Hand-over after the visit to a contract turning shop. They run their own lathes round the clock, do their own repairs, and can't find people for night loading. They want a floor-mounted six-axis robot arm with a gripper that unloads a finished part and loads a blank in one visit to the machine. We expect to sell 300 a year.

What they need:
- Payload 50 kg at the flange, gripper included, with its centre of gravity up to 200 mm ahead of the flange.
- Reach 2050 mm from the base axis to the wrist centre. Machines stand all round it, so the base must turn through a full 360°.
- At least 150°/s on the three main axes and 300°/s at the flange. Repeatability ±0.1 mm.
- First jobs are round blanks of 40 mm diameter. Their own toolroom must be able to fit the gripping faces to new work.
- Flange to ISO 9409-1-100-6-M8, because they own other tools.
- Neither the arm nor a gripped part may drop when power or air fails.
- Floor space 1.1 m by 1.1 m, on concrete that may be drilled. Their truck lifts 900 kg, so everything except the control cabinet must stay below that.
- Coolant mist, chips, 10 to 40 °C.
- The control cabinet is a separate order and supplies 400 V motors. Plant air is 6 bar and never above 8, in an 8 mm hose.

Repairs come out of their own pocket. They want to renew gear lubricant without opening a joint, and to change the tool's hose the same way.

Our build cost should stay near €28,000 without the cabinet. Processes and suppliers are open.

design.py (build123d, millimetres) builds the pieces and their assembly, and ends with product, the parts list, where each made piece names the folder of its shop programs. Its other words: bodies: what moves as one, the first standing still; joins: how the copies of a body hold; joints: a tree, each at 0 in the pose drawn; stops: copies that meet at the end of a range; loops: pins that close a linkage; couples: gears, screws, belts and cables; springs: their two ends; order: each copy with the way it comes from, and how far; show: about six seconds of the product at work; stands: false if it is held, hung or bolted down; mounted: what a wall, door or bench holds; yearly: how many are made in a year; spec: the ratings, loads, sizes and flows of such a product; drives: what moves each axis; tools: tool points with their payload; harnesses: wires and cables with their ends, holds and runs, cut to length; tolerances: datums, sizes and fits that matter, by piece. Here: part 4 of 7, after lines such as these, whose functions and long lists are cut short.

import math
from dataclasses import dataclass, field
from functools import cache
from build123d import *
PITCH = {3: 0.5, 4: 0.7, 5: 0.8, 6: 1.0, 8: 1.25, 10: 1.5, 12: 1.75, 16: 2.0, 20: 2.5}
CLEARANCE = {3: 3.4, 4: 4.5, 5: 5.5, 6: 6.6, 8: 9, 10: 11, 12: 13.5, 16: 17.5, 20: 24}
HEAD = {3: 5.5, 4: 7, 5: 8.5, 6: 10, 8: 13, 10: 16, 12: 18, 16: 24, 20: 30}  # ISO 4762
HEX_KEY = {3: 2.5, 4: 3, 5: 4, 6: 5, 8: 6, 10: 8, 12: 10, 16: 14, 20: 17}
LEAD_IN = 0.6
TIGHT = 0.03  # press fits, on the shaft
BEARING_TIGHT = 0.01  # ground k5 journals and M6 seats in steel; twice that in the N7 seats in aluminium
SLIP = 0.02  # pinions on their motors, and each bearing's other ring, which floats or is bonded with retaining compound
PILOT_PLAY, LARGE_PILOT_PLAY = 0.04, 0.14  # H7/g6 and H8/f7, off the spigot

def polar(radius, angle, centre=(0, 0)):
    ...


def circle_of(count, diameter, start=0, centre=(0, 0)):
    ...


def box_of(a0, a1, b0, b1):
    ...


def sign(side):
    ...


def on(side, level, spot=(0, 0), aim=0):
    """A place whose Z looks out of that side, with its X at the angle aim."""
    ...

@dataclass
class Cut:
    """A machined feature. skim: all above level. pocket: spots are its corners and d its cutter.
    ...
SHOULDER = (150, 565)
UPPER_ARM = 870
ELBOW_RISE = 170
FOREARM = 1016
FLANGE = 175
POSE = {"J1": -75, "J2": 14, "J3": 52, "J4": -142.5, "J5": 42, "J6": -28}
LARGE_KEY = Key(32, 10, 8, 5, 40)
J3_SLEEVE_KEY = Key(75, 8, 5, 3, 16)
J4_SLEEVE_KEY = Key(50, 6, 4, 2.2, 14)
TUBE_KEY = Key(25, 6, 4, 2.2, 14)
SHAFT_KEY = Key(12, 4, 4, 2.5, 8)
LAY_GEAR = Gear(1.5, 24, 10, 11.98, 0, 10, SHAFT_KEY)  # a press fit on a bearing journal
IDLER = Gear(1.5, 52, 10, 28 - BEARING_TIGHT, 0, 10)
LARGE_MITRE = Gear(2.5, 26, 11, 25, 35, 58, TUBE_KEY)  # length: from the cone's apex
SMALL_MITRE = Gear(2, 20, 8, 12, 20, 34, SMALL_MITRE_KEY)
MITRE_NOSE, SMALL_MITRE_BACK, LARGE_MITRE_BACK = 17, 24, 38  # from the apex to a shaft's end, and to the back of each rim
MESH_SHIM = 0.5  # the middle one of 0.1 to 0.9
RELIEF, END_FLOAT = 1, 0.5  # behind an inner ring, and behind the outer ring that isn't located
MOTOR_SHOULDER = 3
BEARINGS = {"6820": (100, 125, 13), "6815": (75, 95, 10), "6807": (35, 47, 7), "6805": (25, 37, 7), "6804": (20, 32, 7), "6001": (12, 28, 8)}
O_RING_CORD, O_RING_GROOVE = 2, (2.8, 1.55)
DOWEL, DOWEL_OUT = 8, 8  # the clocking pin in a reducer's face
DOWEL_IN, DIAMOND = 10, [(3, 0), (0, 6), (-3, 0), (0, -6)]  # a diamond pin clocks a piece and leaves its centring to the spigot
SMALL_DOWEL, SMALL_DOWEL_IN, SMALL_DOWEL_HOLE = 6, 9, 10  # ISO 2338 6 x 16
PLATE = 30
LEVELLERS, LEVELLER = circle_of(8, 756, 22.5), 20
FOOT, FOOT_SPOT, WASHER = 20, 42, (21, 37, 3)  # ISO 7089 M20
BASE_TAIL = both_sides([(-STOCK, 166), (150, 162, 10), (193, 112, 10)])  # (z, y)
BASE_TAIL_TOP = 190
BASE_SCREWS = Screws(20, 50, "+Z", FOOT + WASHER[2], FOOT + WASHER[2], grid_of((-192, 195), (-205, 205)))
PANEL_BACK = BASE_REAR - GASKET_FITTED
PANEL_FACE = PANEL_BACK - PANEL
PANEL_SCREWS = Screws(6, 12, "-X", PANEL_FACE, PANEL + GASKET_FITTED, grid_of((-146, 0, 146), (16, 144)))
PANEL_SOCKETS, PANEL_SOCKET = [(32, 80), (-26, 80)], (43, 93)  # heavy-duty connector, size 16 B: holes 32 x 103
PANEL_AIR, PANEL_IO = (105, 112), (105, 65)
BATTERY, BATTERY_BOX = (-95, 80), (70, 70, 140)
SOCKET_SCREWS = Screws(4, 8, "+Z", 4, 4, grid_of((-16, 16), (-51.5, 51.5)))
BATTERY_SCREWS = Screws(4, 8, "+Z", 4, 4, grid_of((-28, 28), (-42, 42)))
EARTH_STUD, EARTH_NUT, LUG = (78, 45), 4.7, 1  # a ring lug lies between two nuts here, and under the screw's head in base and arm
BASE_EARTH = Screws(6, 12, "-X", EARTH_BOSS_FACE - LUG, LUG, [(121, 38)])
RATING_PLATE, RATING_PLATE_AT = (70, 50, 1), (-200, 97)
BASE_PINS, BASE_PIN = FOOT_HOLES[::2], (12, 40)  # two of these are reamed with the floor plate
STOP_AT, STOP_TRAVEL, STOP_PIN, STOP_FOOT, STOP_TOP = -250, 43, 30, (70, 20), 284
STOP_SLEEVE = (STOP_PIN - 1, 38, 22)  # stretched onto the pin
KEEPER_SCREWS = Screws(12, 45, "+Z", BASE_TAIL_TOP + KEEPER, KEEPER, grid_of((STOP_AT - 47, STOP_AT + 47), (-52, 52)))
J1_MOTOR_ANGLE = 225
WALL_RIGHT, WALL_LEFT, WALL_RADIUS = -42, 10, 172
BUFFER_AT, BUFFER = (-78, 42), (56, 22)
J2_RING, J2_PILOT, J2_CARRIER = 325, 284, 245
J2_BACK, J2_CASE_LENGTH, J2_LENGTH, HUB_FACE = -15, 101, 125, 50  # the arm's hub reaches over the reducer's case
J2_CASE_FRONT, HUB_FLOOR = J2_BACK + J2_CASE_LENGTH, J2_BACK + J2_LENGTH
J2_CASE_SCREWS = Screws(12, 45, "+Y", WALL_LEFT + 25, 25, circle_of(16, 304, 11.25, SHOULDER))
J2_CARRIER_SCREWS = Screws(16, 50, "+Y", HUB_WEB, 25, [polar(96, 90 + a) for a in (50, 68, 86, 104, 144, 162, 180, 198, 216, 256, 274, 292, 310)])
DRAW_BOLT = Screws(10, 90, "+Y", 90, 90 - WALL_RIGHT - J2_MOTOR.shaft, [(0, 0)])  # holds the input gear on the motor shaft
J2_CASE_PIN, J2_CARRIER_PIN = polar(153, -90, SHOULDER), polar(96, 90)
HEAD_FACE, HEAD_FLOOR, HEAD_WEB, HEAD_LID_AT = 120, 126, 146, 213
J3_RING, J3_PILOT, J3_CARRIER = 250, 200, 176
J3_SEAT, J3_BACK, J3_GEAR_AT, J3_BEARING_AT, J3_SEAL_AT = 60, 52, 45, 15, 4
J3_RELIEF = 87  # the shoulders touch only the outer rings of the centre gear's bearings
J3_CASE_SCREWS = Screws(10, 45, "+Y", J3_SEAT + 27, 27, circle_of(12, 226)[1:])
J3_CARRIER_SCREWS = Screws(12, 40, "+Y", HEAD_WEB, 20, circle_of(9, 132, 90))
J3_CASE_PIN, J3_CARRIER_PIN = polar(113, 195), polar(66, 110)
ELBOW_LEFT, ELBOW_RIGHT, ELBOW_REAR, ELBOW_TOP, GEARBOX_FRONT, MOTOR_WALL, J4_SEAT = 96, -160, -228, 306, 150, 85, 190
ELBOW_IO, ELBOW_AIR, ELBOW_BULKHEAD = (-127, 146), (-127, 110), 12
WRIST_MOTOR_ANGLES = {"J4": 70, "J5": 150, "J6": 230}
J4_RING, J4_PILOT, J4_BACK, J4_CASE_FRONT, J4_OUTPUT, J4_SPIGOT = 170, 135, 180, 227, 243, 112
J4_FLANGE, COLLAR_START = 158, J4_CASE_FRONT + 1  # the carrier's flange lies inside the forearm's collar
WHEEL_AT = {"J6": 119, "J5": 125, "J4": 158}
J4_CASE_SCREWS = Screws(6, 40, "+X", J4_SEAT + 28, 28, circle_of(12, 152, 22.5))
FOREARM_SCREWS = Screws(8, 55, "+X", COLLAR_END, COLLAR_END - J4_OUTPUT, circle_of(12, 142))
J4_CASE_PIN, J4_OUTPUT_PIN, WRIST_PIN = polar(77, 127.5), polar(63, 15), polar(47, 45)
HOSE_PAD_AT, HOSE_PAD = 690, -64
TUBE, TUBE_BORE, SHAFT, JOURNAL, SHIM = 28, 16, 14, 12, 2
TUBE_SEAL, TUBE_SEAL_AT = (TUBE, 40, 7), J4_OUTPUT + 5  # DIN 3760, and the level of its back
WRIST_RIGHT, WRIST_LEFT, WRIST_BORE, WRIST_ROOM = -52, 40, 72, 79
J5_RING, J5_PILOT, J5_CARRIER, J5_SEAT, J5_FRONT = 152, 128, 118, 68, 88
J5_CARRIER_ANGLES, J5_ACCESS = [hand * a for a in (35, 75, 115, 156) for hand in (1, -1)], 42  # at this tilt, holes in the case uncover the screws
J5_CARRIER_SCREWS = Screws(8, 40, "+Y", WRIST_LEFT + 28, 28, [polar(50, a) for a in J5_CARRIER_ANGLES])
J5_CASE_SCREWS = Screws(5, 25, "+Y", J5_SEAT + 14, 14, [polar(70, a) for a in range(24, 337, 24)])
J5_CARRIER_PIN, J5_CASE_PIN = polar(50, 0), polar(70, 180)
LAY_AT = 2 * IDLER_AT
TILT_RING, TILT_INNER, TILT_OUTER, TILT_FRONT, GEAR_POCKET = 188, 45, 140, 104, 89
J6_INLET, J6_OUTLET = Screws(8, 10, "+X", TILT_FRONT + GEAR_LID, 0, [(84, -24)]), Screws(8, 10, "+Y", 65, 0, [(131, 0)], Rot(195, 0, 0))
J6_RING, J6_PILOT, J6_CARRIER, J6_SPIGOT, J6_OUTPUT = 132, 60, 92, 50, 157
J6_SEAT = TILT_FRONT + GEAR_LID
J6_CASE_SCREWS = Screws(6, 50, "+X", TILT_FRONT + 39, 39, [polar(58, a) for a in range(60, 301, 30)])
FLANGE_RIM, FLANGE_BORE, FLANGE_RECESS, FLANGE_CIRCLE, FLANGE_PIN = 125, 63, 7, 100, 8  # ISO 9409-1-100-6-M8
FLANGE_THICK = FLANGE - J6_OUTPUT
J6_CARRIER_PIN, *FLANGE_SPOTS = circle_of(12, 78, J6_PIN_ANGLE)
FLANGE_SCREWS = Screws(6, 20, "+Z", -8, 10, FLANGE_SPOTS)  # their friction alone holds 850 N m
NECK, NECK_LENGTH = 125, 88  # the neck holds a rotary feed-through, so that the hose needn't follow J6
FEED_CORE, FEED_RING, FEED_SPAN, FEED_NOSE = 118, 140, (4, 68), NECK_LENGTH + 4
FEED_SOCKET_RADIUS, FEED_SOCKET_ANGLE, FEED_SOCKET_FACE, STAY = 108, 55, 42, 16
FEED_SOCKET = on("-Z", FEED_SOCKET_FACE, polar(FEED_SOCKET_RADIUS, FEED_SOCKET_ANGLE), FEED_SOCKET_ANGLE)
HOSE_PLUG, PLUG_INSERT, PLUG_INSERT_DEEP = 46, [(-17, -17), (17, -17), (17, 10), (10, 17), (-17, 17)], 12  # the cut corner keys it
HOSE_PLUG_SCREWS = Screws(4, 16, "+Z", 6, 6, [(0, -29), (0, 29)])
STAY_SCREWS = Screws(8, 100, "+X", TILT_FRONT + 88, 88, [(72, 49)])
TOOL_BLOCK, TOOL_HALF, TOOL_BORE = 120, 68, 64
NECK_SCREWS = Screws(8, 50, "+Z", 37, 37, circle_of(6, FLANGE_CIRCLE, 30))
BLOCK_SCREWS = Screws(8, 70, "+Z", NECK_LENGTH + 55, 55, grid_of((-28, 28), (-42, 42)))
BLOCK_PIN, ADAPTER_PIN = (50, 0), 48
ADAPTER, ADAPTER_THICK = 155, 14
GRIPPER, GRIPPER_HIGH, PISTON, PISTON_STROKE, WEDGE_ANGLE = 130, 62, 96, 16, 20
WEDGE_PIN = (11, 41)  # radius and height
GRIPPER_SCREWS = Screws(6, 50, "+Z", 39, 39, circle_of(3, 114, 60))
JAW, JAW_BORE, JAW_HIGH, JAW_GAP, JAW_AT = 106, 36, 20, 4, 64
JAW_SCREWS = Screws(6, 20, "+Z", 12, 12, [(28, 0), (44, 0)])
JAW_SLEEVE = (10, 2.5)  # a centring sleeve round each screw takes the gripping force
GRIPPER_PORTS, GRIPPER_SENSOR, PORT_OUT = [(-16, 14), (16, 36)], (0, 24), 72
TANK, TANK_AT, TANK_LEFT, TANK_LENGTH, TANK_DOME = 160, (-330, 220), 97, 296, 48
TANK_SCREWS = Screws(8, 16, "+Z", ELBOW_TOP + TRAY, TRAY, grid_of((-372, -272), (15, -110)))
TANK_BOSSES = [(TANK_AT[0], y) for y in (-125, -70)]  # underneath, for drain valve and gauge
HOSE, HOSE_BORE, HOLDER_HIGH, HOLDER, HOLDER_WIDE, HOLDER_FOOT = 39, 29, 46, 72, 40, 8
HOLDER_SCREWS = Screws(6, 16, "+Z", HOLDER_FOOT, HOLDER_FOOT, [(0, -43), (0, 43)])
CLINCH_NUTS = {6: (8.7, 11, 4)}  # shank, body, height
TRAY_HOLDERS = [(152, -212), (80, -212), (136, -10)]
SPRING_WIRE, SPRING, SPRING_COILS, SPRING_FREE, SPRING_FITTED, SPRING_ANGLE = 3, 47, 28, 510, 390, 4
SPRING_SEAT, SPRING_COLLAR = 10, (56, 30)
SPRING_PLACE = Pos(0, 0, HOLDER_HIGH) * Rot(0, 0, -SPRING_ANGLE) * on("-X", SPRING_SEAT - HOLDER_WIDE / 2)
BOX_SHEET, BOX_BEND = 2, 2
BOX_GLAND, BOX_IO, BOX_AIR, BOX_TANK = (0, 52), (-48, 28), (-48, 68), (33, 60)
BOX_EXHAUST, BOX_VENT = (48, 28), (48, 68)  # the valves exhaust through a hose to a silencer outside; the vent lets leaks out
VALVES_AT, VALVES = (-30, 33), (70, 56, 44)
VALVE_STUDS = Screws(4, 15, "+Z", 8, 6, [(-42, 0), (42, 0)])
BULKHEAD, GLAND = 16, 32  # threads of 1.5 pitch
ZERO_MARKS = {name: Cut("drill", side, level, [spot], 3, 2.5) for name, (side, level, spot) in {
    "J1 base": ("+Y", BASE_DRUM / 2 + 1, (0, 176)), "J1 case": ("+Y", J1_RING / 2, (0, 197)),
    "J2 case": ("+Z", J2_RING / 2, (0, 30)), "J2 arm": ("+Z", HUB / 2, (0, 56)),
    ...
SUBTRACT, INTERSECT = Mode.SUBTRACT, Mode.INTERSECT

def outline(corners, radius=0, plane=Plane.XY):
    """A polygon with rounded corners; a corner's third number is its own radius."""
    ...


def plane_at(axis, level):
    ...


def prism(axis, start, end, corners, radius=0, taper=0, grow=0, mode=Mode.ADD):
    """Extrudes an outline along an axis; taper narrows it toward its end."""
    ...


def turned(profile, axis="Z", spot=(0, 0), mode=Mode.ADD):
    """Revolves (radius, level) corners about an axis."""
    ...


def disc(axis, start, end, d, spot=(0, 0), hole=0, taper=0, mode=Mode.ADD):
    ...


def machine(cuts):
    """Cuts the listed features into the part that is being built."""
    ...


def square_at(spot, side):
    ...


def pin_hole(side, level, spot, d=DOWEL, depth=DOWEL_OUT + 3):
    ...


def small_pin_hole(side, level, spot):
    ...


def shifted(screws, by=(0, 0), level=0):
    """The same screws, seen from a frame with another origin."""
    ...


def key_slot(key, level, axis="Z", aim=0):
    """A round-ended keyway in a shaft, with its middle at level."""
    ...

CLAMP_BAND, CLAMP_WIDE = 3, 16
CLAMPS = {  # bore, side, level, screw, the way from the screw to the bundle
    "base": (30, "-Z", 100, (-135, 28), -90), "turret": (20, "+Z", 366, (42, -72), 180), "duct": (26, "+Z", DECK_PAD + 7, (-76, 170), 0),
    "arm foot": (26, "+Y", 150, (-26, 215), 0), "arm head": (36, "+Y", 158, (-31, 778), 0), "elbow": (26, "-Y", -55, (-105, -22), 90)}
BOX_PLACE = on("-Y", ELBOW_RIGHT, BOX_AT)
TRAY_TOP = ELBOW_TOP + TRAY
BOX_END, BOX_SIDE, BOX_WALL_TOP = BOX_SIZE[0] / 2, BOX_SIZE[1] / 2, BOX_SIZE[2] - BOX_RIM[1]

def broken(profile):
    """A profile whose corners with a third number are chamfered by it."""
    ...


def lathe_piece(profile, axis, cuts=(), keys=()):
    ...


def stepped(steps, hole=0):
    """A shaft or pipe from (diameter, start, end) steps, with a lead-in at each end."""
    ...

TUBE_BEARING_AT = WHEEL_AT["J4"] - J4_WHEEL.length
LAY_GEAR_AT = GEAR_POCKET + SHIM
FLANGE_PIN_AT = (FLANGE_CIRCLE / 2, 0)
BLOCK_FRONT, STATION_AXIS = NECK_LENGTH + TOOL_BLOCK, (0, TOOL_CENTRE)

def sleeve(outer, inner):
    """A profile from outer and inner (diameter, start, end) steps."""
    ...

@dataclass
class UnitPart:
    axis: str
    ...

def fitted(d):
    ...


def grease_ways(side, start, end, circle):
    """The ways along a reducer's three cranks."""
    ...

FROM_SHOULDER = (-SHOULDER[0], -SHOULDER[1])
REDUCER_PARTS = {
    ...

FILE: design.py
    "J2 reducer case": UnitPart("Y", sleeve([(fitted(J2_PILOT), J2_BACK, WALL_LEFT), (J2_RING, WALL_LEFT, 35), (J2_PILOT, 35, J2_CASE_FRONT)], [(J2_CARRIER + 0.06, J2_BACK, J2_CASE_FRONT)]),
                                [shifted(J2_CASE_SCREWS, FROM_SHOULDER).holes(), ZERO_MARKS["J2 case"]], ("-Y", WALL_LEFT, polar(153, -90)), (J2_PILOT, 0)),
    "J2 reducer carrier": UnitPart("Y", sleeve([(fitted(J2_CARRIER), J2_BACK + 2, HUB_FLOOR)], [(50, J2_BACK + 2, 26), (32, 26, 102), (150, 102, HUB_FLOOR)]),
                                   [J2_CARRIER_SCREWS.threads(), grease_ways("+Y", HUB_FLOOR, J2_BACK, 96)], ("+Y", HUB_FLOOR, J2_CARRIER_PIN), face_ring=160),
    "J2 reducer input": UnitPart("Y", sleeve([(48, WALL_RIGHT + MOTOR_SHOULDER, 24), (30, 24, 100)], [(LARGE_KEY.shaft, WALL_RIGHT + MOTOR_SHOULDER, 18), (0, 18, 100)]),
                                 [Cut("pocket", "-Y", WALL_RIGHT, box_of(0, LARGE_KEY.roof + 0.5, -LARGE_KEY.width / 2, LARGE_KEY.width / 2), 0, 58),
                                  DRAW_BOLT.seats(10), DRAW_BOLT.holes()]),
    "J3 reducer case": UnitPart("Y", sleeve([(fitted(J3_PILOT), J3_BACK, J3_SEAT), (J3_RING, J3_SEAT, 114)], [(J3_CARRIER + 0.06, J3_BACK, 114)]),
                                [J3_CASE_SCREWS.seats(27), J3_CASE_SCREWS.holes(), ZERO_MARKS["J3 case"]], ("-Y", J3_SEAT, J3_CASE_PIN), (J3_PILOT, 55.5)),
    "J3 reducer carrier": UnitPart("Y", sleeve([(fitted(J3_CARRIER), J3_BACK, HEAD_FLOOR)],
                                               [(95 + SLIP, J3_BACK, 62 + END_FLOAT), (J3_RELIEF, 62 + END_FLOAT, 72), (114, 72, 80), (64, 80, HEAD_FLOOR - 4), (92, HEAD_FLOOR - 4, HEAD_FLOOR)]),
                                   [J3_CARRIER_SCREWS.threads(), grease_ways("-Y", J3_BACK, 76, 110), grease_ways("+Y", HEAD_FLOOR, 80, 80)], ("+Y", HEAD_FLOOR, J3_CARRIER_PIN), face_ring=100),
    "J3 reducer input": UnitPart("Y", sleeve([(75.015, J3_BEARING_AT, 62), (71, 62, 79)], [(63, J3_BEARING_AT, 79)]), key=(J3_SLEEVE_KEY, 35)),
    "J4 reducer case": UnitPart("X", sleeve([(fitted(J4_PILOT), J4_BACK, J4_SEAT), (J4_RING, J4_SEAT, J4_CASE_FRONT)], [(120.1, J4_BACK, J4_CASE_FRONT)]),
                                [J4_CASE_SCREWS.seats(9), J4_CASE_SCREWS.holes(), ZERO_MARKS["J4 case"]], ("-X", J4_SEAT, J4_CASE_PIN), (J4_PILOT, 185)),
    "J4 reducer carrier": UnitPart("X", sleeve([(120, J4_BACK + 2, COLLAR_START), (J4_FLANGE, COLLAR_START, J4_OUTPUT), (fitted(J4_SPIGOT), J4_OUTPUT, TUBE_SEAL_AT)],
                                               [(60.1, J4_BACK + 2, 222), (34, 222, TUBE_SEAL_AT - TUBE_SEAL[2]), (TUBE_SEAL[1], TUBE_SEAL_AT - TUBE_SEAL[2], TUBE_SEAL_AT)]),
                                   [FOREARM_SCREWS.threads(15), Cut("drill", "+X", J4_OUTPUT, circle_of(12, 152, 15), 11, 15, True)],
                                   ("+X", J4_OUTPUT, J4_OUTPUT_PIN), (J4_SPIGOT, J4_OUTPUT + 2.5)),
    "J4 reducer input": UnitPart("X", sleeve([(50.02, TUBE_BEARING_AT, WHEEL_AT["J4"]), (60, WHEEL_AT["J4"], 221.8)], [(37 + SLIP, TUBE_BEARING_AT, TUBE_BEARING_AT + 7), (32, TUBE_BEARING_AT + 7, 221.8)]), key=(J4_SLEEVE_KEY, 150)),
    "J5 reducer case": UnitPart("Y", sleeve([(fitted(J5_PILOT), TILT_INNER + 1, J5_SEAT), (J5_RING, J5_SEAT, 82), (124, 82, J5_FRONT)], [(J5_CARRIER + 0.1, TILT_INNER + 1, 78), (27, 78, 80 - MESH_SHIM), (32 + SLIP, 80 - MESH_SHIM, J5_FRONT)]),
                                [J5_CASE_SCREWS.holes(), Cut("drill", "+Y", J5_FRONT, [polar(50, a + J5_ACCESS) for a in J5_CARRIER_ANGLES], 14, 10, True),
                                 pin_hole("-Y", J5_SEAT, J5_CASE_PIN, SMALL_DOWEL + SLIP, SMALL_DOWEL_HOLE)], o_ring=(J5_PILOT, 62)),
    "J5 reducer carrier": UnitPart("Y", sleeve([(fitted(WRIST_BORE), 36, WRIST_LEFT), (J5_CARRIER, WRIST_LEFT, 77.9)], [(64, 36, WRIST_LEFT), (47 - BEARING_TIGHT, WRIST_LEFT, 48), (41, 48, 60), (34.1, 60, 77.9)]),
                                   [J5_CARRIER_SCREWS.seats(11), J5_CARRIER_SCREWS.holes()], ("-Y", WRIST_LEFT, J5_CARRIER_PIN), face_ring=111),
    "J5 reducer input": UnitPart("Y", sleeve([(LARGE_MITRE.bore - SLIP, LARGE_MITRE_BACK, LARGE_MITRE.length + 1), (34, LARGE_MITRE.length + 1, 77.8)], [(TUBE_BORE, LARGE_MITRE_BACK, 77.8)]), key=(TUBE_KEY, 48)),
    "J6 reducer case": UnitPart("X", sleeve([(fitted(J6_PILOT), J6_SEAT - 7, J6_SEAT), (J6_RING, J6_SEAT, 143), (104, 143, 155)], [(17.1, J6_SEAT - 7, 120), (J6_CARRIER + 0.1, 120, 155)]),
                                [J6_CASE_SCREWS.holes(), Cut("drill", "+X", 120, circle_of(3, 32), 6, 15, True), J6_OUTLET.seats(2), J6_OUTLET.threads(20), ZERO_MARKS["J6 case"]],
                                o_ring=(J6_PILOT, J6_SEAT - 4)),
    "J6 reducer carrier": UnitPart("Z", sleeve([(J6_CARRIER, 120.2 - FLANGE, -FLANGE_THICK), (fitted(J6_SPIGOT), -FLANGE_THICK, 4 - FLANGE_THICK)], [(18, 120.2 - FLANGE, -34), (0, -34, 4 - FLANGE_THICK)]),
                                   [FLANGE_SCREWS.threads(), pin_hole("+Z", -FLANGE_THICK, J6_CARRIER_PIN)]),
    "J6 reducer input": UnitPart("X", sleeve([(LAY_GEAR.bore + TIGHT, LAY_GEAR_AT - 0.5, LAY_GEAR_AT + LAY_GEAR.face), (17, LAY_GEAR_AT + LAY_GEAR.face, 140)], [(0, LAY_GEAR_AT - 0.5, 140)]), key=(SHAFT_KEY, LAY_GEAR_AT + 5)),
}


@cache
def make_reducer_part(name):
    unit = REDUCER_PARTS[name]
    with BuildPart() as part:
        turned(unit.profile, unit.axis)
        machine(unit.cuts)
        if unit.dowel:
            side, level, spot = unit.dowel
            disc(unit.axis, level, level + sign(side) * DOWEL_OUT, DOWEL - 0.1, spot)
            if unit.face_ring:
                middle, (wide, deep) = unit.face_ring + O_RING_CORD, O_RING_GROOVE
                disc(unit.axis, level, level - sign(side) * deep, middle + wide, hole=middle - wide, mode=SUBTRACT)
        if unit.o_ring:
            (d, level), (wide, deep) = unit.o_ring, O_RING_GROOVE
            disc(unit.axis, level - wide / 2, level + wide / 2, d + 1, hole=d - 2 * deep, mode=SUBTRACT)
        if unit.key:
            key_slot(*unit.key, unit.axis)
    return part.part


# ================================================================ bought servo motors
SOCKET_SIZE = {"M40 6": 40, "M23 6": 23, "M17 6": 17, "M12 8": 12}


def motor_socket(socket, level):
    """A socket and the stub or elbow that carries it out from the body at this level."""
    (x, y, z), way, plug = socket
    d = SOCKET_SIZE[plug]
    if way[0]:
        disc("X", x - 30, x, d, (y, z))
        return
    disc("Z", level - way[2] * d / 2, z, d, (x, y))
    if way[2] > 0:
        with Locations(on("+Z", level, (0.8 * x, 0.8 * y), math.degrees(math.atan2(y, x)))):
            Box(0.4 * math.hypot(x, y), d + 2, d + 2)


def motor_body(motor, start, end, corner):
    with BuildSketch(plane_at("Z", start), mode=Mode.PRIVATE) as section:
        Rectangle(motor.square, motor.square)
        Rectangle(corner, corner, rotation=45, mode=INTERSECT)
        Circle(motor.corner / 2, mode=INTERSECT)
    extrude(section.sketch, end - start)


@cache
def make_motor_stator(motor):
    waist = motor.circle - HEAD[motor.screw] - 2
    with BuildPart() as stator:
        motor_body(motor, -motor.flange, 0, motor.corner + 2)
        motor_body(motor, -motor.stator, -motor.flange, waist)
        disc("Z", 0, 2.5, fitted(motor.pilot))
        motor_socket(motor.power, 14 - motor.stator)
        disc("Z", 16 - motor.stator, -motor.flange - 8, motor.rotor + 1.6, mode=SUBTRACT)
        disc("Z", -motor.stator, 3, motor.key.shaft + 3.1, mode=SUBTRACT)
        disc("Z", -O_RING_GROOVE[1], 0, motor.pilot + 2 + 2 * O_RING_GROOVE[0], hole=motor.pilot + 2, mode=SUBTRACT)
        machine([Cut("drill", "+Z", 0, circle_of(4, motor.circle, 45), CLEARANCE[motor.screw], motor.flange, True)])
    return stator.part


def motor_key_at(motor):
    return (MOTOR_SHOULDER + motor.shaft) / 2


def motor_taps(motor):
    return [Cut("tap", "+Z", motor.shaft, d=motor.tap, depth=3 * motor.tap)]


@cache
def make_motor_rotor(motor):
    journal, tail, back, front = motor.key.shaft + 3, -motor.stator - motor.brake - 10, 16.2 - motor.stator, -motor.flange - 8.2
    with BuildPart() as rotor:
        turned(sleeve([(journal, tail, back), (motor.rotor, back, front), (journal, front, MOTOR_SHOULDER), (motor.key.shaft - SLIP, MOTOR_SHOULDER, motor.shaft)], [(0, tail, motor.shaft)]))
        key_slot(motor.key, motor_key_at(motor))
        machine(motor_taps(motor))
    return rotor.part


@cache
def make_motor_brake(motor):
    with BuildPart() as brake:
        disc("Z", -motor.stator - motor.brake, -motor.stator, 0.7 * motor.square, hole=motor.key.shaft + 4)
    return brake.part


@cache
def make_motor_encoder(motor):
    front = -motor.stator - motor.brake
    (x, y, _), way, _ = motor.signal
    with BuildPart() as encoder:
        turned([(0, front - motor.encoder), (0.32 * motor.square, front - motor.encoder, 5), (0.33 * motor.square, front), (0, front)])
        if way[2] > 0:
            with Locations(on("+Z", front - 18, (x / 2, y / 2), math.degrees(math.atan2(y, x)))):
                Box(40, 14, 14)
        motor_socket(motor.signal, front - 18)
        disc("Z", front - 11, front, motor.key.shaft + 4, mode=SUBTRACT)
    return encoder.part


# ================================================================ bought gripper: body, piston with its wedge, three slides
WEDGE = Vector(-math.sin(math.radians(WEDGE_ANGLE)), 0, math.cos(math.radians(WEDGE_ANGLE)))


def slide_section(start, end, play):
    half = [(13 + play, 46 - play), (13 + play, 53 + play), (9 + play, 53 + play), (9 + play, JAW_AT)]
    prism("X", start, end, half + [(-y, z) for y, z in reversed(half)])


@cache
def make_gripper_body():
    with BuildPart() as way:
        slide_section(0, GRIPPER, 0.04)
        prism("Z", 36, 50, box_of(0, 36, -3.5, 3.5))
    with BuildPart() as body:
        turned(broken([(0, -4), (fitted(40) / 2, -4), (fitted(40) / 2, 0), (GRIPPER / 2, 0, 1), (GRIPPER / 2, GRIPPER_HIGH, 2), (19.05, GRIPPER_HIGH),
                       (19.05, 14 + PISTON_STROKE), (PISTON / 2 + 0.05, 14 + PISTON_STROKE), (PISTON / 2 + 0.05, 4), (0, 4)]))
        with PolarLocations(0, 3):
            add(way.part, mode=SUBTRACT)
        machine([GRIPPER_SCREWS.seats(GRIPPER_HIGH - GRIPPER_SCREWS.level), GRIPPER_SCREWS.holes()])
        for spot in GRIPPER_PORTS:
            disc("X", 58, PORT_OUT, 10, spot)  # push-in fittings
        prism("X", 60, PORT_OUT, box_of(-4, 4, GRIPPER_SENSOR[1] - 8, GRIPPER_SENSOR[1] + 18), 1)  # the piston's switch
    return body.part


@cache
def make_gripper_piston():
    pin = Vector(WEDGE_PIN[0], 0, WEDGE_PIN[1])
    with BuildPart() as hook:
        with BuildSketch(Plane(pin - WEDGE * 8.5, WEDGE, (0, 1, 0))):
            SlotCenterToCenter(19, 5.06)
        extrude(amount=6.2, both=True)
        prism("Z", 19, 50, box_of(6, 20, -3.2, 3.2))
    with BuildPart() as piston:
        turned(sleeve([(PISTON, 4, 14), (38, 14, 46)], [(0, 4, 46)]))
        with PolarLocations(0, 3):
            add(hook.part, mode=SUBTRACT)
    return piston.part


@cache
def make_gripper_slide():
    with BuildPart() as slide:
        slide_section(20, 58, 0)
        prism("Y", -3, 3, [(7.5, 37.5), (28, 37.5), (28, 48), (7.5, 48)])
        disc("Y", -6, 6, 5, WEDGE_PIN)
        machine([shifted(JAW_SCREWS, level=JAW_AT).threads()])
        for spot in JAW_SCREWS.spots:
            disc("Z", JAW_AT, JAW_AT + JAW_SLEEVE[1], JAW_SLEEVE[0] - PILOT_PLAY, spot, CLEARANCE[JAW_SCREWS.size])
    return slide.part


# ================================================================ standard parts
@cache
def make_screw(size, length):
    with BuildPart() as screw:
        turned(broken([(0, -length), (size / 2, -length, LEAD_IN), (size / 2, 0), (HEAD[size] / 2, 0), (HEAD[size] / 2, size, size / 10), (0, size)]))
        with BuildSketch(plane_at("Z", size)):
            RegularPolygon(HEX_KEY[size] / 2, 6, major_radius=False)
        extrude(amount=-0.55 * size, mode=SUBTRACT)
    return screw.part


def countersunk_head(size):
    """ISO 10642, as (radius, level) corners from the shank to the top."""
    return [(size / 2, -0.62 * size), (1.12 * size, 0)]


@cache
def make_countersunk_screw(size, length):
    with BuildPart() as screw:
        turned(broken([(0, -length), (size / 2, -length, LEAD_IN), *countersunk_head(size), (0, 0)]))
        with BuildSketch():
            RegularPolygon(round(0.6 * size) / 2, 6, major_radius=False)
        extrude(amount=-0.44 * size, mode=SUBTRACT)
    return screw.part


@cache
def make_end_washer(d, thickness, size):
    with BuildPart() as washer:
        disc("Z", -thickness, 0, d, hole=CLEARANCE[size])
        turned([(0, -0.62 * size), *countersunk_head(size), (0, 0)], mode=SUBTRACT)
    return washer.part


@cache
def make_set_screw(size, length):
    with BuildPart() as screw:
        disc("Z", -length, 0, size)
        with BuildSketch():
            RegularPolygon(size / 4, 6, major_radius=False)
        extrude(amount=-0.4 * size, mode=SUBTRACT)
    return screw.part


@cache
def make_ring(hole, d, thickness):
    with BuildPart() as ring:
        disc("Z", 0, thickness, d, hole=hole)
    return ring.part


def make_diamond_pin():
    with BuildPart() as pin:
        prism("Z", DOWEL_IN, 2 * DOWEL_IN, DIAMOND)
        turned(stepped([(DOWEL - SLIP, 0, 2 * DOWEL_IN)]), mode=INTERSECT)
        disc("Z", 0, DOWEL_IN, DOWEL)
    return pin.part


def make_bearing_ring(number, ring):
    hole, d, width = BEARINGS[number]
    back, gap = (hole, 0) if ring == "inner" else (d, 0.2)
    track, ball = (hole + 0.32 * (d - hole)) / 2 + gap, width / 4
    return lathe_piece([(back / 2, 0), (track, 0), (track, ball), (track + 1, 2 * ball), (track, 3 * ball), (track, width), (back / 2, width)], "Z")


@cache
def make_lip_seal(hole, d, width):
    with BuildPart() as seal:
        turned([(hole / 2 + 1, 0), (d / 2, 0), (d / 2, width), (d / 2 - 2, width), (d / 2 - 2, 2), (hole / 2 + 3, 2), (hole / 2 + 3, width - 2), (hole / 2, width - 2), (hole / 2, width - 4)])
    return seal.part


@cache
def make_slim_seal(hole, d, width):
    """A lip seal of the needle bearings' section; its open side looks toward +Z."""
    with BuildPart() as seal:
        turned([(hole / 2 + 0.8, 0), (d / 2 + TIGHT, 0), (d / 2 + TIGHT, width), (d / 2 - 1, width), (d / 2 - 1, 1), (hole / 2 + 1.4, 1), (hole / 2 + 0.8, width - 0.5), (hole / 2, width - 0.5), (hole / 2, width - 1.5)])
    return seal.part


@cache
def make_core_plug(d, height):
    with BuildPart() as plug:
        turned([(0, 0), (d / 2 + TIGHT, 0, 1), (d / 2 + TIGHT, height), (d / 2 - 0.8, height), (d / 2 - 0.8, 0.8), (0, 0.8)])
    return plug.part


@cache
def make_o_ring(hole):
    with BuildPart() as ring:
        Torus(hole / 2 + O_RING_CORD / 2, O_RING_CORD / 2)
    return ring.part


@cache
def make_key(key):
    """As it lies in its shaft, whose axis is Z."""
    with BuildPart() as feather:
        with BuildSketch(Plane((key.floor, 0, 0), (0, 0, 1), (1, 0, 0))):
            SlotOverall(key.length, key.width)
        extrude(amount=key.height)
    return feather.part


def hexagon(start, end, flats):
    prism("Z", start, end, circle_of(6, flats / math.cos(math.radians(30))))


@cache
def make_nut(d, flats, thickness):
    with BuildPart() as nut:
        hexagon(0, thickness, flats)
        disc("Z", 0, thickness, d, mode=SUBTRACT)
    return nut.part


@cache
def make_clinch_nut(size):
    shank, body, height = CLINCH_NUTS[size]
    return lathe_piece(sleeve([(shank, -0.9, 0), (body, 0, height)], [(size, -0.9, height)]), "Z")


BULKHEAD_OUT, BULKHEAD_IN = 18, 16


@cache
def make_bulkhead(passage):
    """An M12 socket (no passage) or a push-in air union, with an M16 x 1.5 shank."""
    with BuildPart() as fitting:
        hexagon(0, 5, 20)
        turned(sleeve([(BULKHEAD, -BULKHEAD_IN, 2), (14, 2, BULKHEAD_OUT)], [(0, -BULKHEAD_IN, BULKHEAD_OUT)]))
        if passage:
            disc("Z", -BULKHEAD_IN, BULKHEAD_OUT, passage, mode=SUBTRACT)
    return fitting.part


@cache
def make_breather(height):
    with BuildPart() as breather:
        hexagon(0, 5, 20)
        turned([(0, -BULKHEAD_IN), (BULKHEAD / 2, -BULKHEAD_IN), (BULKHEAD / 2, 2), (9, 2), (8, height, 2), (0, height)])
        disc("Z", -BULKHEAD_IN, height - 2, 6, mode=SUBTRACT)
        for axis in "XY":
            disc(axis, -BULKHEAD, BULKHEAD, 3, (0, height - 5), mode=SUBTRACT)
    return breather.part


GLAND_LONG = 42


@cache
def make_hose_gland():
    with BuildPart() as gland:
        turned(sleeve([(GLAND, -12, 0), (HOSE + 10, 0, GLAND_LONG)], [(26, -12, 12), (HOSE, 12, GLAND_LONG)]))
    return gland.part

FEED_ROTOR_CUTS = [NECK_SCREWS.seats(NECK_LENGTH - NECK_SCREWS.level), BLOCK_SCREWS.threads(), NECK_SCREWS.holes(), pin_hole("-Z", 0, FLANGE_PIN_AT, FLANGE_PIN + 0.1),
                   small_pin_hole("+Z", NECK_LENGTH, BLOCK_PIN)]
FEED_SOCKET_TAPS = Cut("tap", "+Z", 0, HOSE_PLUG_SCREWS.spots, HOSE_PLUG_SCREWS.size, 12, frame=FEED_SOCKET)


@cache
def make_feed_through_rotor():
    spigot, (start, end) = fitted(FLANGE_BORE), FEED_SPAN
    steps = [(spigot, 1 - FLANGE_RECESS, 0), (NECK, 0, start - 0.1), (FEED_CORE, start - 0.1, end + 0.1), (NECK, end + 0.1, NECK_LENGTH), (spigot, NECK_LENGTH, FEED_NOSE)]
    return lathe_piece(stepped(steps), "Z", FEED_ROTOR_CUTS)


@cache
def make_feed_through_stator():
    """A ring with the hose's socket, and the torque stay that reaches back to the gear lid."""
    (start, end), (y, z) = FEED_SPAN, STAY_SCREWS.spots[0]
    stay = (z, -y)  # in the flange's frame
    with BuildPart() as stator:
        turned(stepped([(FEED_RING, start, end)], FEED_CORE + 0.1))
        extrude(outline(box_of(FEED_CORE / 2 + 1 - FEED_SOCKET_RADIUS, HOSE_PLUG / 2 + 1, -35, 35), 8, Plane(FEED_SOCKET)), FEED_SOCKET_FACE + 2 - end)
        extrude(outline(PLUG_INSERT, 2, Plane(FEED_SOCKET)), -PLUG_INSERT_DEEP - 0.5, mode=SUBTRACT)
        with BuildSketch(plane_at("Z", start + 2)):
            SlotArc(Edge.make_line((0, 0), stay), STAY)
            Circle(FEED_RING / 2 - 2, mode=SUBTRACT)
        extrude(amount=STAY_SCREWS.level - FLANGE - start - 2)
        disc("Z", J6_SEAT - FLANGE, start + 3, STAY - 2, stay)
        disc("Z", J6_SEAT - FLANGE, end, CLEARANCE[STAY_SCREWS.size], stay, mode=SUBTRACT)
        machine([FEED_SOCKET_TAPS])
    return stator.part


@cache
def make_hose_plug():
    with BuildPart() as plug:
        prism("Z", 0, GLAND_LONG, square_at((0, 0), HOSE_PLUG), 10)
        prism("Z", 0, HOSE_PLUG_SCREWS.grip, box_of(-7, 7, -35, 35), 5)
        prism("Z", -PLUG_INSERT_DEEP, 0, PLUG_INSERT, 2, grow=-0.1)
        machine([HOSE_PLUG_SCREWS.holes()])
    return plug.part


@cache
def make_hose_holder(hole):
    with BuildPart() as holder:
        prism("Z", 0, HOLDER_FOOT, box_of(-13, 13, -52, 52), 6)
        prism("Z", 0, HOLDER_HIGH, box_of(-13, 13, -26, 26))
        turned(broken([(0, -HOLDER_WIDE / 2), (HOLDER / 2, -HOLDER_WIDE / 2, 4), (HOLDER / 2, HOLDER_WIDE / 2, 4), (0, HOLDER_WIDE / 2)]), "X", (0, HOLDER_HIGH))
        prism("Z", HOLDER_HIGH, HOLDER_HIGH + HOLDER / 2 + 5, box_of(-12, 12, -20, 20), 4)  # its latch
        disc("X", -HOLDER_WIDE, HOLDER_WIDE, hole, (0, HOLDER_HIGH), mode=SUBTRACT)
        machine([HOLDER_SCREWS.holes()])
    return holder.part


@cache
def make_spring_guide():
    """Its sleeve opens like a trumpet toward the forearm, and has the spring's seat at its back."""
    throat, mouth = HOSE / 2 + 1.5, SPRING_SEAT - HOLDER_WIDE - 3
    with BuildPart() as way:
        turned([(0, mouth), (throat + 8, mouth), (throat, -4), (throat, 0), (SPRING / 2, 0), (SPRING / 2, 2 * SPRING_SEAT), (0, 2 * SPRING_SEAT)])
    with BuildPart() as guide:
        add(make_hose_holder(HOSE - 4))
        add(SPRING_PLACE * way.part, mode=SUBTRACT)
    return guide.part


@cache
def make_hose_spring():
    with BuildPart() as spring:
        disc("Z", 0, SPRING_FITTED, SPRING, hole=SPRING - 2 * SPRING_WIRE)
    return spring.part


@cache
def make_spring_collar():
    d, end = SPRING_COLLAR[0], SPRING_COLLAR[1] - SPRING_SEAT
    return lathe_piece(broken([(SPRING / 2, 0), (SPRING / 2, -SPRING_SEAT), (d / 2, -SPRING_SEAT, 2), (d / 2, end, 4), (HOSE / 2, end, 2), (HOSE / 2, 0)]), "Z")


def clamp_centre(hole):
    return (hole / 2 + 13, hole / 2 + CLAMP_BAND + 3)


@cache
def make_cable_clamp(hole):
    x, z = clamp_centre(hole)
    with BuildPart() as clamp:
        prism("Y", -CLAMP_WIDE / 2, CLAMP_WIDE / 2, [(-7, 0), (7, 0), (7, 3), (x, 3), (x, z), (6, z / 2), (6, CLAMP_BAND), (-7, CLAMP_BAND)])
        disc("Y", -CLAMP_WIDE / 2, CLAMP_WIDE / 2, hole + 2 * CLAMP_BAND, (x, z))
        for angle in (20, 160):  # the hinge and the latch of its upper bow
            disc("Y", -CLAMP_WIDE / 2, CLAMP_WIDE / 2, 5, polar(hole / 2 + CLAMP_BAND, angle, (x, z)))
        disc("Y", -CLAMP_WIDE, CLAMP_WIDE, hole, (x, z), mode=SUBTRACT)
        disc("Z", 0, CLAMP_BAND, CLEARANCE[6], mode=SUBTRACT)
    return clamp.part


TANK_PORTS = [Cut("tap", side, level, [TANK_AT], 12, 12, True) for side, level in (("+Y", TANK_LEFT + 8), ("-Y", TANK_LEFT - TANK_LENGTH - 8))]
TANK_PORTS += [Cut("tap", "-Z", TANK_AT[1] - TANK / 2 - 8, [spot], 12, 12, True) for spot in TANK_BOSSES]
TANK_THREADS = [TANK_SCREWS.threads(14), *TANK_PORTS]


@cache
def make_air_tank():
    right, r = TANK_LEFT - TANK_LENGTH, TANK / 2
    shell = [(0, right), (20, right), (r, right + 22, TANK_DOME), (r, TANK_LEFT - 22, TANK_DOME), (20, TANK_LEFT), (0, TANK_LEFT)]
    with BuildPart() as tank:
        turned(shell, "Y", TANK_AT)
        for y in {spot[1] for spot in TANK_SCREWS.spots}:
            prism("Y", y - 14, y + 14, box_of(TANK_SCREWS.spots[0][0] - 12, TANK_SCREWS.spots[-1][0] + 12, TANK_AT[1] + 20, ELBOW_TOP), 3)
        disc("Y", right - 8, TANK_LEFT + 8, 28, TANK_AT)
        for spot in TANK_BOSSES:
            disc("Z", TANK_PORTS[-1].level, TANK_AT[1], 24, spot)
        turned([(0, right + 2), (19, right + 2), (r - 2, right + 24, TANK_DOME), (r - 2, TANK_LEFT - 24, TANK_DOME), (19, TANK_LEFT - 2), (0, TANK_LEFT - 2)], "Y", TANK_AT, SUBTRACT)
        machine(TANK_THREADS)
    return tank.part


@cache
def make_tank_fitting():
    """A brass elbow: the safety valve on the left, the hose's union on the right."""
    with BuildPart() as fitting:
        hexagon(0, 17, 17)
        disc("Z", -9, 0, 12)
        disc("X", 0, 30, 14, (0, 9))
    return fitting.part


@cache
def make_drain_valve():
    with BuildPart() as valve:
        hexagon(0, 34, 19)
        disc("Z", -9, 0, 12)
        disc("Y", 0, 16, 10, (0, 17))
        prism("Y", 14, 20, box_of(-8, 26, 12, 22), 3)  # its lever, shut
        disc("Z", 24, 34, 8, mode=SUBTRACT)
    return valve.part


@cache
def make_pressure_gauge():
    with BuildPart() as gauge:
        hexagon(0, 10, 14)
        disc("Z", -9, 0, 12)
        turned(broken([(0, 10), (20, 10, 2), (20, 32, 1), (18, 32), (18, 31), (0, 31)]))
    return gauge.part


@cache
def make_valve_manifold():
    long, wide, high = VALVES
    with BuildPart() as valves:
        prism("Z", BOX_SHEET, VALVE_STUDS.level, box_of(-48, 48, -wide / 2, wide / 2), 3)
        prism("Z", BOX_SHEET, 26, box_of(-long / 2, long / 2, -wide / 2, wide / 2))
        for y in (-13, 13):
            prism("Z", 26, high, box_of(-long / 2, long / 2, y - 9, y + 9), 2)
        prism("Z", 26, 70, box_of(-6, 14, -9, 9), 2)  # pressure switch, with the tank's port
        machine([VALVE_STUDS.holes()])
    return valves.part


SOCKET_OUT, SOCKET_IN, PLUG_LONG = 26, 12, 105


@cache
def make_panel_socket():
    wide, high = PANEL_SOCKET
    with BuildPart() as socket:
        prism("Z", 0, SOCKET_SCREWS.grip, box_of(-wide / 2 - 1, wide / 2 + 1, -high / 2 - 10, high / 2 + 10), 4)
        prism("Z", 0, SOCKET_OUT, box_of(-wide / 2, wide / 2, -high / 2, high / 2), 4)
        prism("Z", -SOCKET_IN, 0, box_of(3 - wide / 2, wide / 2 - 3, 3 - high / 2, high / 2 - 3), 3)
        machine([SOCKET_SCREWS.holes()])
    return socket.part


@cache
def make_supply_plug():
    wide, high = PANEL_SOCKET
    with BuildPart() as plug:
        prism("Z", SOCKET_OUT, PLUG_LONG, box_of(-wide / 2, wide / 2, -high / 2, high / 2), 6, taper=2)
        hexagon(PLUG_LONG, PLUG_LONG + 24, 30)
    return plug.part


@cache
def make_battery_box():
    wide, high, long = BATTERY_BOX
    with BuildPart() as box:
        prism("Z", 0, BATTERY_SCREWS.grip, box_of(-wide / 2 - 2, wide / 2 + 2, -48, 48), 4)
        prism("Z", 10 - long, 10, box_of(-wide / 2, wide / 2, -high / 2, high / 2), 6)
        machine([BATTERY_SCREWS.holes()])
    return box.part


@cache
def make_buffer():
    with BuildPart() as buffer:
        turned([(0, -16), (5, -16), (5, 0), (BUFFER[0] / 2, 0), (BUFFER[0] / 2, BUFFER[1], 3), (0, BUFFER[1])])
    return buffer.part


# ================================================================ the links' frames in the drawn pose
BASE = Pos(0, 0, PLATE) * Rot(0, 0, 180)
TURRET = BASE * Rot(0, 0, POSE["J1"])
J2_FRAME = TURRET * Pos(SHOULDER[0], 0, SHOULDER[1])
ARM = J2_FRAME * Rot(0, POSE["J2"], 0)
J3_FRAME = ARM * Pos(0, 0, UPPER_ARM)
ELBOW = J3_FRAME * Rot(0, -POSE["J3"], 0)
J4_FRAME = ELBOW * Pos(0, 0, ELBOW_RISE)
FORE = J4_FRAME * Rot(POSE["J4"] + 180, 0, 0)  # at J4 = 0 the round cover looks to the right
WRIST = FORE * Pos(FOREARM, 0, 0)
TILT = WRIST * Rot(0, POSE["J5"], 0)
J6_FRAME = TILT * on("+X", FLANGE, aim=90)
TOOL = J6_FRAME * Rot(0, 0, POSE["J6"])
BOX = ELBOW * BOX_PLACE
ADAPTERS = [TOOL * on(side, sign(side) * TOOL_HALF, STATION_AXIS, 90) for side in ("+X", "-X")]
GRIPPERS = [adapter * Pos(0, 0, ADAPTER_THICK) for adapter in ADAPTERS]
SLIDES = [gripper * Rot(0, 0, 120 * k) for gripper in GRIPPERS for k in range(3)]
HOLDERS = [*(ELBOW * on("+Z", TRAY_TOP, at) for at in TRAY_HOLDERS), FORE * on("-Z", HOSE_PAD, (HOSE_PAD_AT, 0))]
CLAMP_LINKS = {"base": ("base", BASE), "turret": ("turret", TURRET), "duct": ("turret", TURRET), "arm foot": ("upper arm", ARM), "arm head": ("upper arm", ARM), "elbow": ("elbow", ELBOW)}
CLAMP_PLACES = {name: CLAMP_LINKS[name][1] * on(*CLAMPS[name][1:]) for name in CLAMPS}

# ================================================================ parts list: each piece, its copies' places and their bodies
PIECES, PLACES, BODIES = {}, {}, {"base": []}
WHITE, GREY, BLACK, RED = "#e4e1d3 paint", "#4a4b49 paint", "#17181a paint", "#c8262b paint"
ANODISED = "#1b1c1e anodised"
IRON, DUCTILE_IRON, LIGHT_ALLOY, STEEL, SHEET = "cast iron", "ductile iron", "aluminium A356", "mild steel S235", "steel DC01"
GEAR_STEEL, SHAFT_STEEL, ALUMINIUM = "case-hardening steel 16MnCr5", "alloy steel 42CrMo4", "aluminium 6061-T6"


def enter(name, body, places, **data):
    """body: one for all copies, or one for each."""
    PIECES[name], PLACES[name] = data, places if isinstance(places, list) else [places]
    for k, owner in enumerate(body if isinstance(body, list) else [body] * len(PLACES[name])):
        BODIES.setdefault(owner, []).append(f"{name}-{k + 1}")


def made(name, body, places, material, finish):
    enter(name, body, places, folder=name.lower().replace(" ", "_"), material=material, finish=finish)


def rubber(name, body, places):
    made(name, body, places, "rubber NBR", "black rubber")


def bought(name, body, places, what, **data):
    enter(name, body, places, bought=what, **data)


def screwed(name, body, frames, screws, finish="blackened steel"):
    """The blackened ones are of class 12.9. All go in with medium thread lock, which also seals the grease plugs and the motor screws that reach a grease room."""
    frames, sets = (given if isinstance(given, list) else [given] for given in (frames, screws))
    places = [place for alike in sets for place in alike.places]
    owners = [owner for owner in body for _ in places] if isinstance(body, list) else body
    bought(name, owners, [frame * place for frame in frames for place in places], f"ISO4762 M{sets[0].size}x{sets[0].length}", finish=finish)


def thread(male, d, pitch, start, end):
    return {"male": male, "d": d, "pitch": pitch, "from": [0, 0, start], "to": [0, 0, end]}


def xyz(frame, *local):
    return [round(v, 3) for v in (frame * Pos(*local)).position]


def toward(frame, *local):
    return [round(v, 6) for v in (frame * Pos(*local)).position - frame.position]


def threads_of(cuts):
    return [{"male": False, "d": cut.d, "pitch": cut.pitch, "from": xyz(place, 0, 0, 0), "to": xyz(place, 0, 0, -cut.depth)}
            for cut in cuts if cut.kind == "tap" for place in cut.places]


def bearing(name, number, inner_body, outer_body, places):
    """Sealed on both sides, with clearance C3, and drawn as two rings. Only one ring of each is tight."""
    hole, d, width = BEARINGS[number]
    what = f"BEARING {number}" if hole <= 25 else f"deep-groove ball bearing {number}, {hole} x {d} x {width}"
    for ring, body in (("inner", inner_body), ("outer", outer_body)):
        bought(f"{name} {ring} ring", body, places, what, material="bearing steel 100Cr6", finish="steel")


def keyed(name, body, places, key):
    bought(name, body, places, f"parallel key DIN 6885 A {key.width}x{key.height}x{key.length}", material="steel C45", finish="steel")


def end_screwed(name, body, places, d, thickness, size, length):
    bought(f"{name} washer", body, places, f"countersunk shaft-end washer {d} x {thickness} for M{size}", material="steel C45", finish="blackened steel")
    bought(f"{name} screw", body, places, f"ISO10642 M{size}x{length}", finish="blackened steel")


def in_mesh(gear, way):
    """The aim of a gear that shows a tooth to its mate, which lies at the angle way and shows a gap."""
    return way + 180 / gear.teeth


# base
made("Floor plate", "base", BASE, STEEL, BLACK)
bought("Levelling screw", "base", [BASE * Pos(*spot) for spot in LEVELLERS], f"ISO4026 M{LEVELLER}x{PLATE}", finish="zinc steel")
made("Base", "base", BASE, IRON, GREY)
bought("Base washer", "base", [BASE * Pos(*spot, FOOT) for spot in BASE_SCREWS.spots], "ISO7089 M20", finish="zinc steel")
screwed("Base screw", "base", BASE, BASE_SCREWS, "zinc steel")
bought("Base pin", "base", [BASE * Pos(*spot, FOOT + 2 - BASE_PIN[1]) for spot in BASE_PINS], "ISO2338 {}x{}".format(*BASE_PIN))
TAIL_SIDE = Edge.make_line(*((RATING_PLATE_AT[0], y, z) for z, y, *_ in BASE_TAIL[:2]))
made("Rating plate", "base", BASE * Plane(TAIL_SIDE @ (RATING_PLATE_AT[1] / TAIL_SIDE.length), (1, 0, 0), (TAIL_SIDE % 0).cross(Vector(1, 0, 0))).location, "aluminium 5052-H32", "aluminium")
rubber("Panel gasket", "base", BASE)
made("Connector panel", "base", BASE, SHEET, GREY)
screwed("Panel screw", "base", BASE, PANEL_SCREWS)
SOCKETS = [BASE * on("-X", PANEL_FACE, at) for at in PANEL_SOCKETS]
CONNECTOR = "heavy-duty connector size 16 B, bulkhead housing with modular insert and latched hood"
bought("Panel socket", "base", SOCKETS, CONNECTOR, finish=GREY, grams=260)
bought("Supply plug", "base", SOCKETS, CONNECTOR, finish=GREY, grams=320)
screwed("Socket screw", "base", SOCKETS, SOCKET_SCREWS)
bought("Battery box", "base", BASE * on("-X", PANEL_FACE, BATTERY), "encoder back-up battery box with four 1.5 V D cells, a 0.5 A fuse and a 12-way socket", finish="black plastic", grams=700)
screwed("Battery box screw", "base", PLACES["Battery box"], BATTERY_SCREWS)
bought("Earth stud", "base", BASE * on("-X", PANEL_FACE, EARTH_STUD), "ISO4762 M5x16", finish="zinc steel")
bought("Earth nut", "base", [BASE * on("+X", PANEL_BACK + step, EARTH_STUD) for step in (0, EARTH_NUT + LUG)], "nut M5 with captive toothed lock washer",
       material=STEEL, finish="zinc steel", threads=[thread(False, 5, PITCH[5], 0, EARTH_NUT)])
screwed("Base earth screw", "base", BASE, BASE_EARTH, "zinc steel")
made("Stop pin", "stop pin", BASE * Pos(STOP_AT, 0, BASE_TAIL_TOP - STOP_FOOT[1] - 0.2), SHAFT_STEEL, "blackened steel")
bought("Stop sleeve", "stop pin", BASE * Pos(STOP_AT, 0, STOP_TOP - STOP_SLEEVE[2] - 0.2), "polyurethane spring tube {} x {} x {}, 90 Shore A".format(*STOP_SLEEVE), material="TPU", finish="black rubber")
made("Stop keeper", "base", BASE, "structural steel S355", "blackened steel")
screwed("Keeper screw", "base", BASE, KEEPER_SCREWS)

# sockets and air unions in the base's panel, the elbow and the valve box
SHANK = [thread(True, BULKHEAD, 1.5, 0, -BULKHEAD_IN)]
bought("Signal socket", ["base", "elbow", "elbow"], [BASE * on("-X", PANEL_FACE, PANEL_IO), ELBOW * on("+X", GEARBOX_FRONT, ELBOW_IO), BOX * on("+X", BOX_END, BOX_IO)],
       "M12 8-pin bulkhead coupler", finish="nickel", material="brass C360", grams=30, threads=SHANK)
bought("Air union", ["base", "elbow", "elbow", "elbow"],
       [BASE * on("-X", PANEL_FACE, PANEL_AIR), ELBOW * on("+X", GEARBOX_FRONT, ELBOW_AIR), BOX * on("+X", BOX_END, BOX_AIR), BOX * on("-X", -BOX_END, BOX_TANK)],
       "push-in bulkhead union for 8 mm hose", finish="nickel", material="brass C360", grams=35, threads=SHANK)
bought("Lock nut", ["base"] * 2 + ["elbow"] * 5,
       [*(BASE * on("+X", PANEL_BACK, at) for at in (PANEL_IO, PANEL_AIR)), *(BOX * on("-X", BOX_END - BOX_SHEET, at) for at in (BOX_IO, BOX_AIR, BOX_EXHAUST, BOX_VENT)),
        BOX * on("+X", BOX_SHEET - BOX_END, BOX_TANK)],
       "lock nut M16 x 1.5", finish="nickel", material="brass C360", threads=[thread(False, BULKHEAD, 1.5, 0, 4)])

# reducers, with the places of their case, carrier and input
J1_WHEEL_PLACE = TURRET * Rot(0, 0, J1_MOTOR_ANGLE)
J4_WHEEL_PLACE, TUBE_PLACE, SHAFT_PLACE = (J4_FRAME * Rot(angle, 0, 0) for angle in WRIST_MOTOR_ANGLES.values())


def mitre_turn(gear, driver_aim):
    """How far a mitre gear on the J5 axis is turned about it, when its mate's gap stands at driver_aim about the forearm."""
    return 180 + 180 / gear.teeth + driver_aim - POSE["J4"] - 180


J5_INPUT_PLACE = WRIST * Rot(0, mitre_turn(LARGE_MITRE, WRIST_MOTOR_ANGLES["J5"]), 0)
CROSS_TURN = mitre_turn(SMALL_MITRE, WRIST_MOTOR_ANGLES["J6"])
CROSS_PLACE = WRIST * Rot(0, CROSS_TURN, 0)
LAY_AIM = 180 + 180 / SMALL_MITRE.teeth + CROSS_TURN - POSE["J5"]
LAY_PLACE = TILT * on("+X", 0, (LAY_AT, 0), LAY_AIM)
IDLER_AIM = in_mesh(IDLER, 0) - (LAY_AIM - 180) * LAY_GEAR.teeth / IDLER.teeth
J6_INPUT_PLACE = TILT * Rot(LAY_AIM - 180, 0, 0)
# Each comes in a case made to the robot maker's order, with its main bearings and its oil seal.
# Forearm and payload tilt J4 with 730 N m at rest and 3040 N m at J2's peak, which is 52 kN on its bearing. So its case is 15 longer than that size's,
# for a crossed-roller bearing 25 wide: 32 rollers of 12 bear 120 kN by ISO 76, 2.3 times as much
REDUCERS = {
    "J1": ("hollow cycloidal reducer, 335 across, ratio 34.86, 1960 N m rated, 4900 N m peak, main bearings 8820 N m", (("turret", TURRET, 16000), ("base", BASE, 38850), ("J1 centre gear", J1_WHEEL_PLACE, 750))),
    "J2": ("cycloidal reducer, 325 across, ratio 141, 3136 N m rated, 7840 N m peak, main bearings 7056 N m", (("turret", J2_FRAME, 12000), ("upper arm", ARM, 31500), ("J2 rotor", J2_FRAME, 800))),
    "J3": ("hollow cycloidal reducer, 250 across, ratio 36.75, 1176 N m rated, 2940 N m peak, main bearings 3920 N m", (("elbow", ELBOW, 8600), ("upper arm", J3_FRAME, 10400), ("J3 centre gear", ELBOW, 470))),
    "J4": ("hollow cycloidal reducer, 170 across, ratio 36, 265 N m rated, 662 N m peak, crossed-roller main bearing 25 wide with 32 rollers of 12 on 124 pitch, 120 kN, 7400 N m static",
           (("elbow", J4_FRAME, 3300), ("forearm", FORE, 5300), ("J4 gear", J4_WHEEL_PLACE, 1100))),
    "J5": ("flat hollow cycloidal reducer, 152 across, ratio 35, 270 N m rated, 670 N m peak, main bearings 980 N m", (("tilting housing", TILT, 1100), ("forearm", WRIST, 3400), ("J5 input", J5_INPUT_PLACE, 150))),
    "J6": ("cycloidal reducer, 132 across, ratio 31, 245 N m rated, 612 N m peak, main bearings 784 N m", (("tilting housing", TILT, 1900), ("flange", TOOL, 1800), ("J6 input", J6_INPUT_PLACE, 100))),
}
SEAL_BORES = {}
for axis, (what, members) in REDUCERS.items():
    for member, (body, place, grams) in zip(("case", "carrier", "input"), members):
        unit = REDUCER_PARTS[f"{axis} reducer {member}"]
        bought(f"{axis} reducer {member}", body, place, what, finish="steel" if member == "input" else BLACK, material=SHAFT_STEEL, grams=grams, threads=threads_of(unit.cuts))
        if unit.o_ring:
            hole = SEAL_BORES[f"{axis} {member}"] = unit.o_ring[0] - 3
            bought(f"{axis} {member} O-ring", body, place * on("+" + unit.axis, unit.o_ring[1]), f"ORING {hole}x{O_RING_CORD}", material="rubber NBR")
        if unit.face_ring:
            hole = SEAL_BORES[f"{axis} {member}"] = unit.face_ring
            bought(f"{axis} {member} O-ring", body, place * on(*unit.dowel[:2]) * Pos(0, 0, -O_RING_GROOVE[1] / 2), f"ORING {hole}x{O_RING_CORD}", material="rubber NBR")
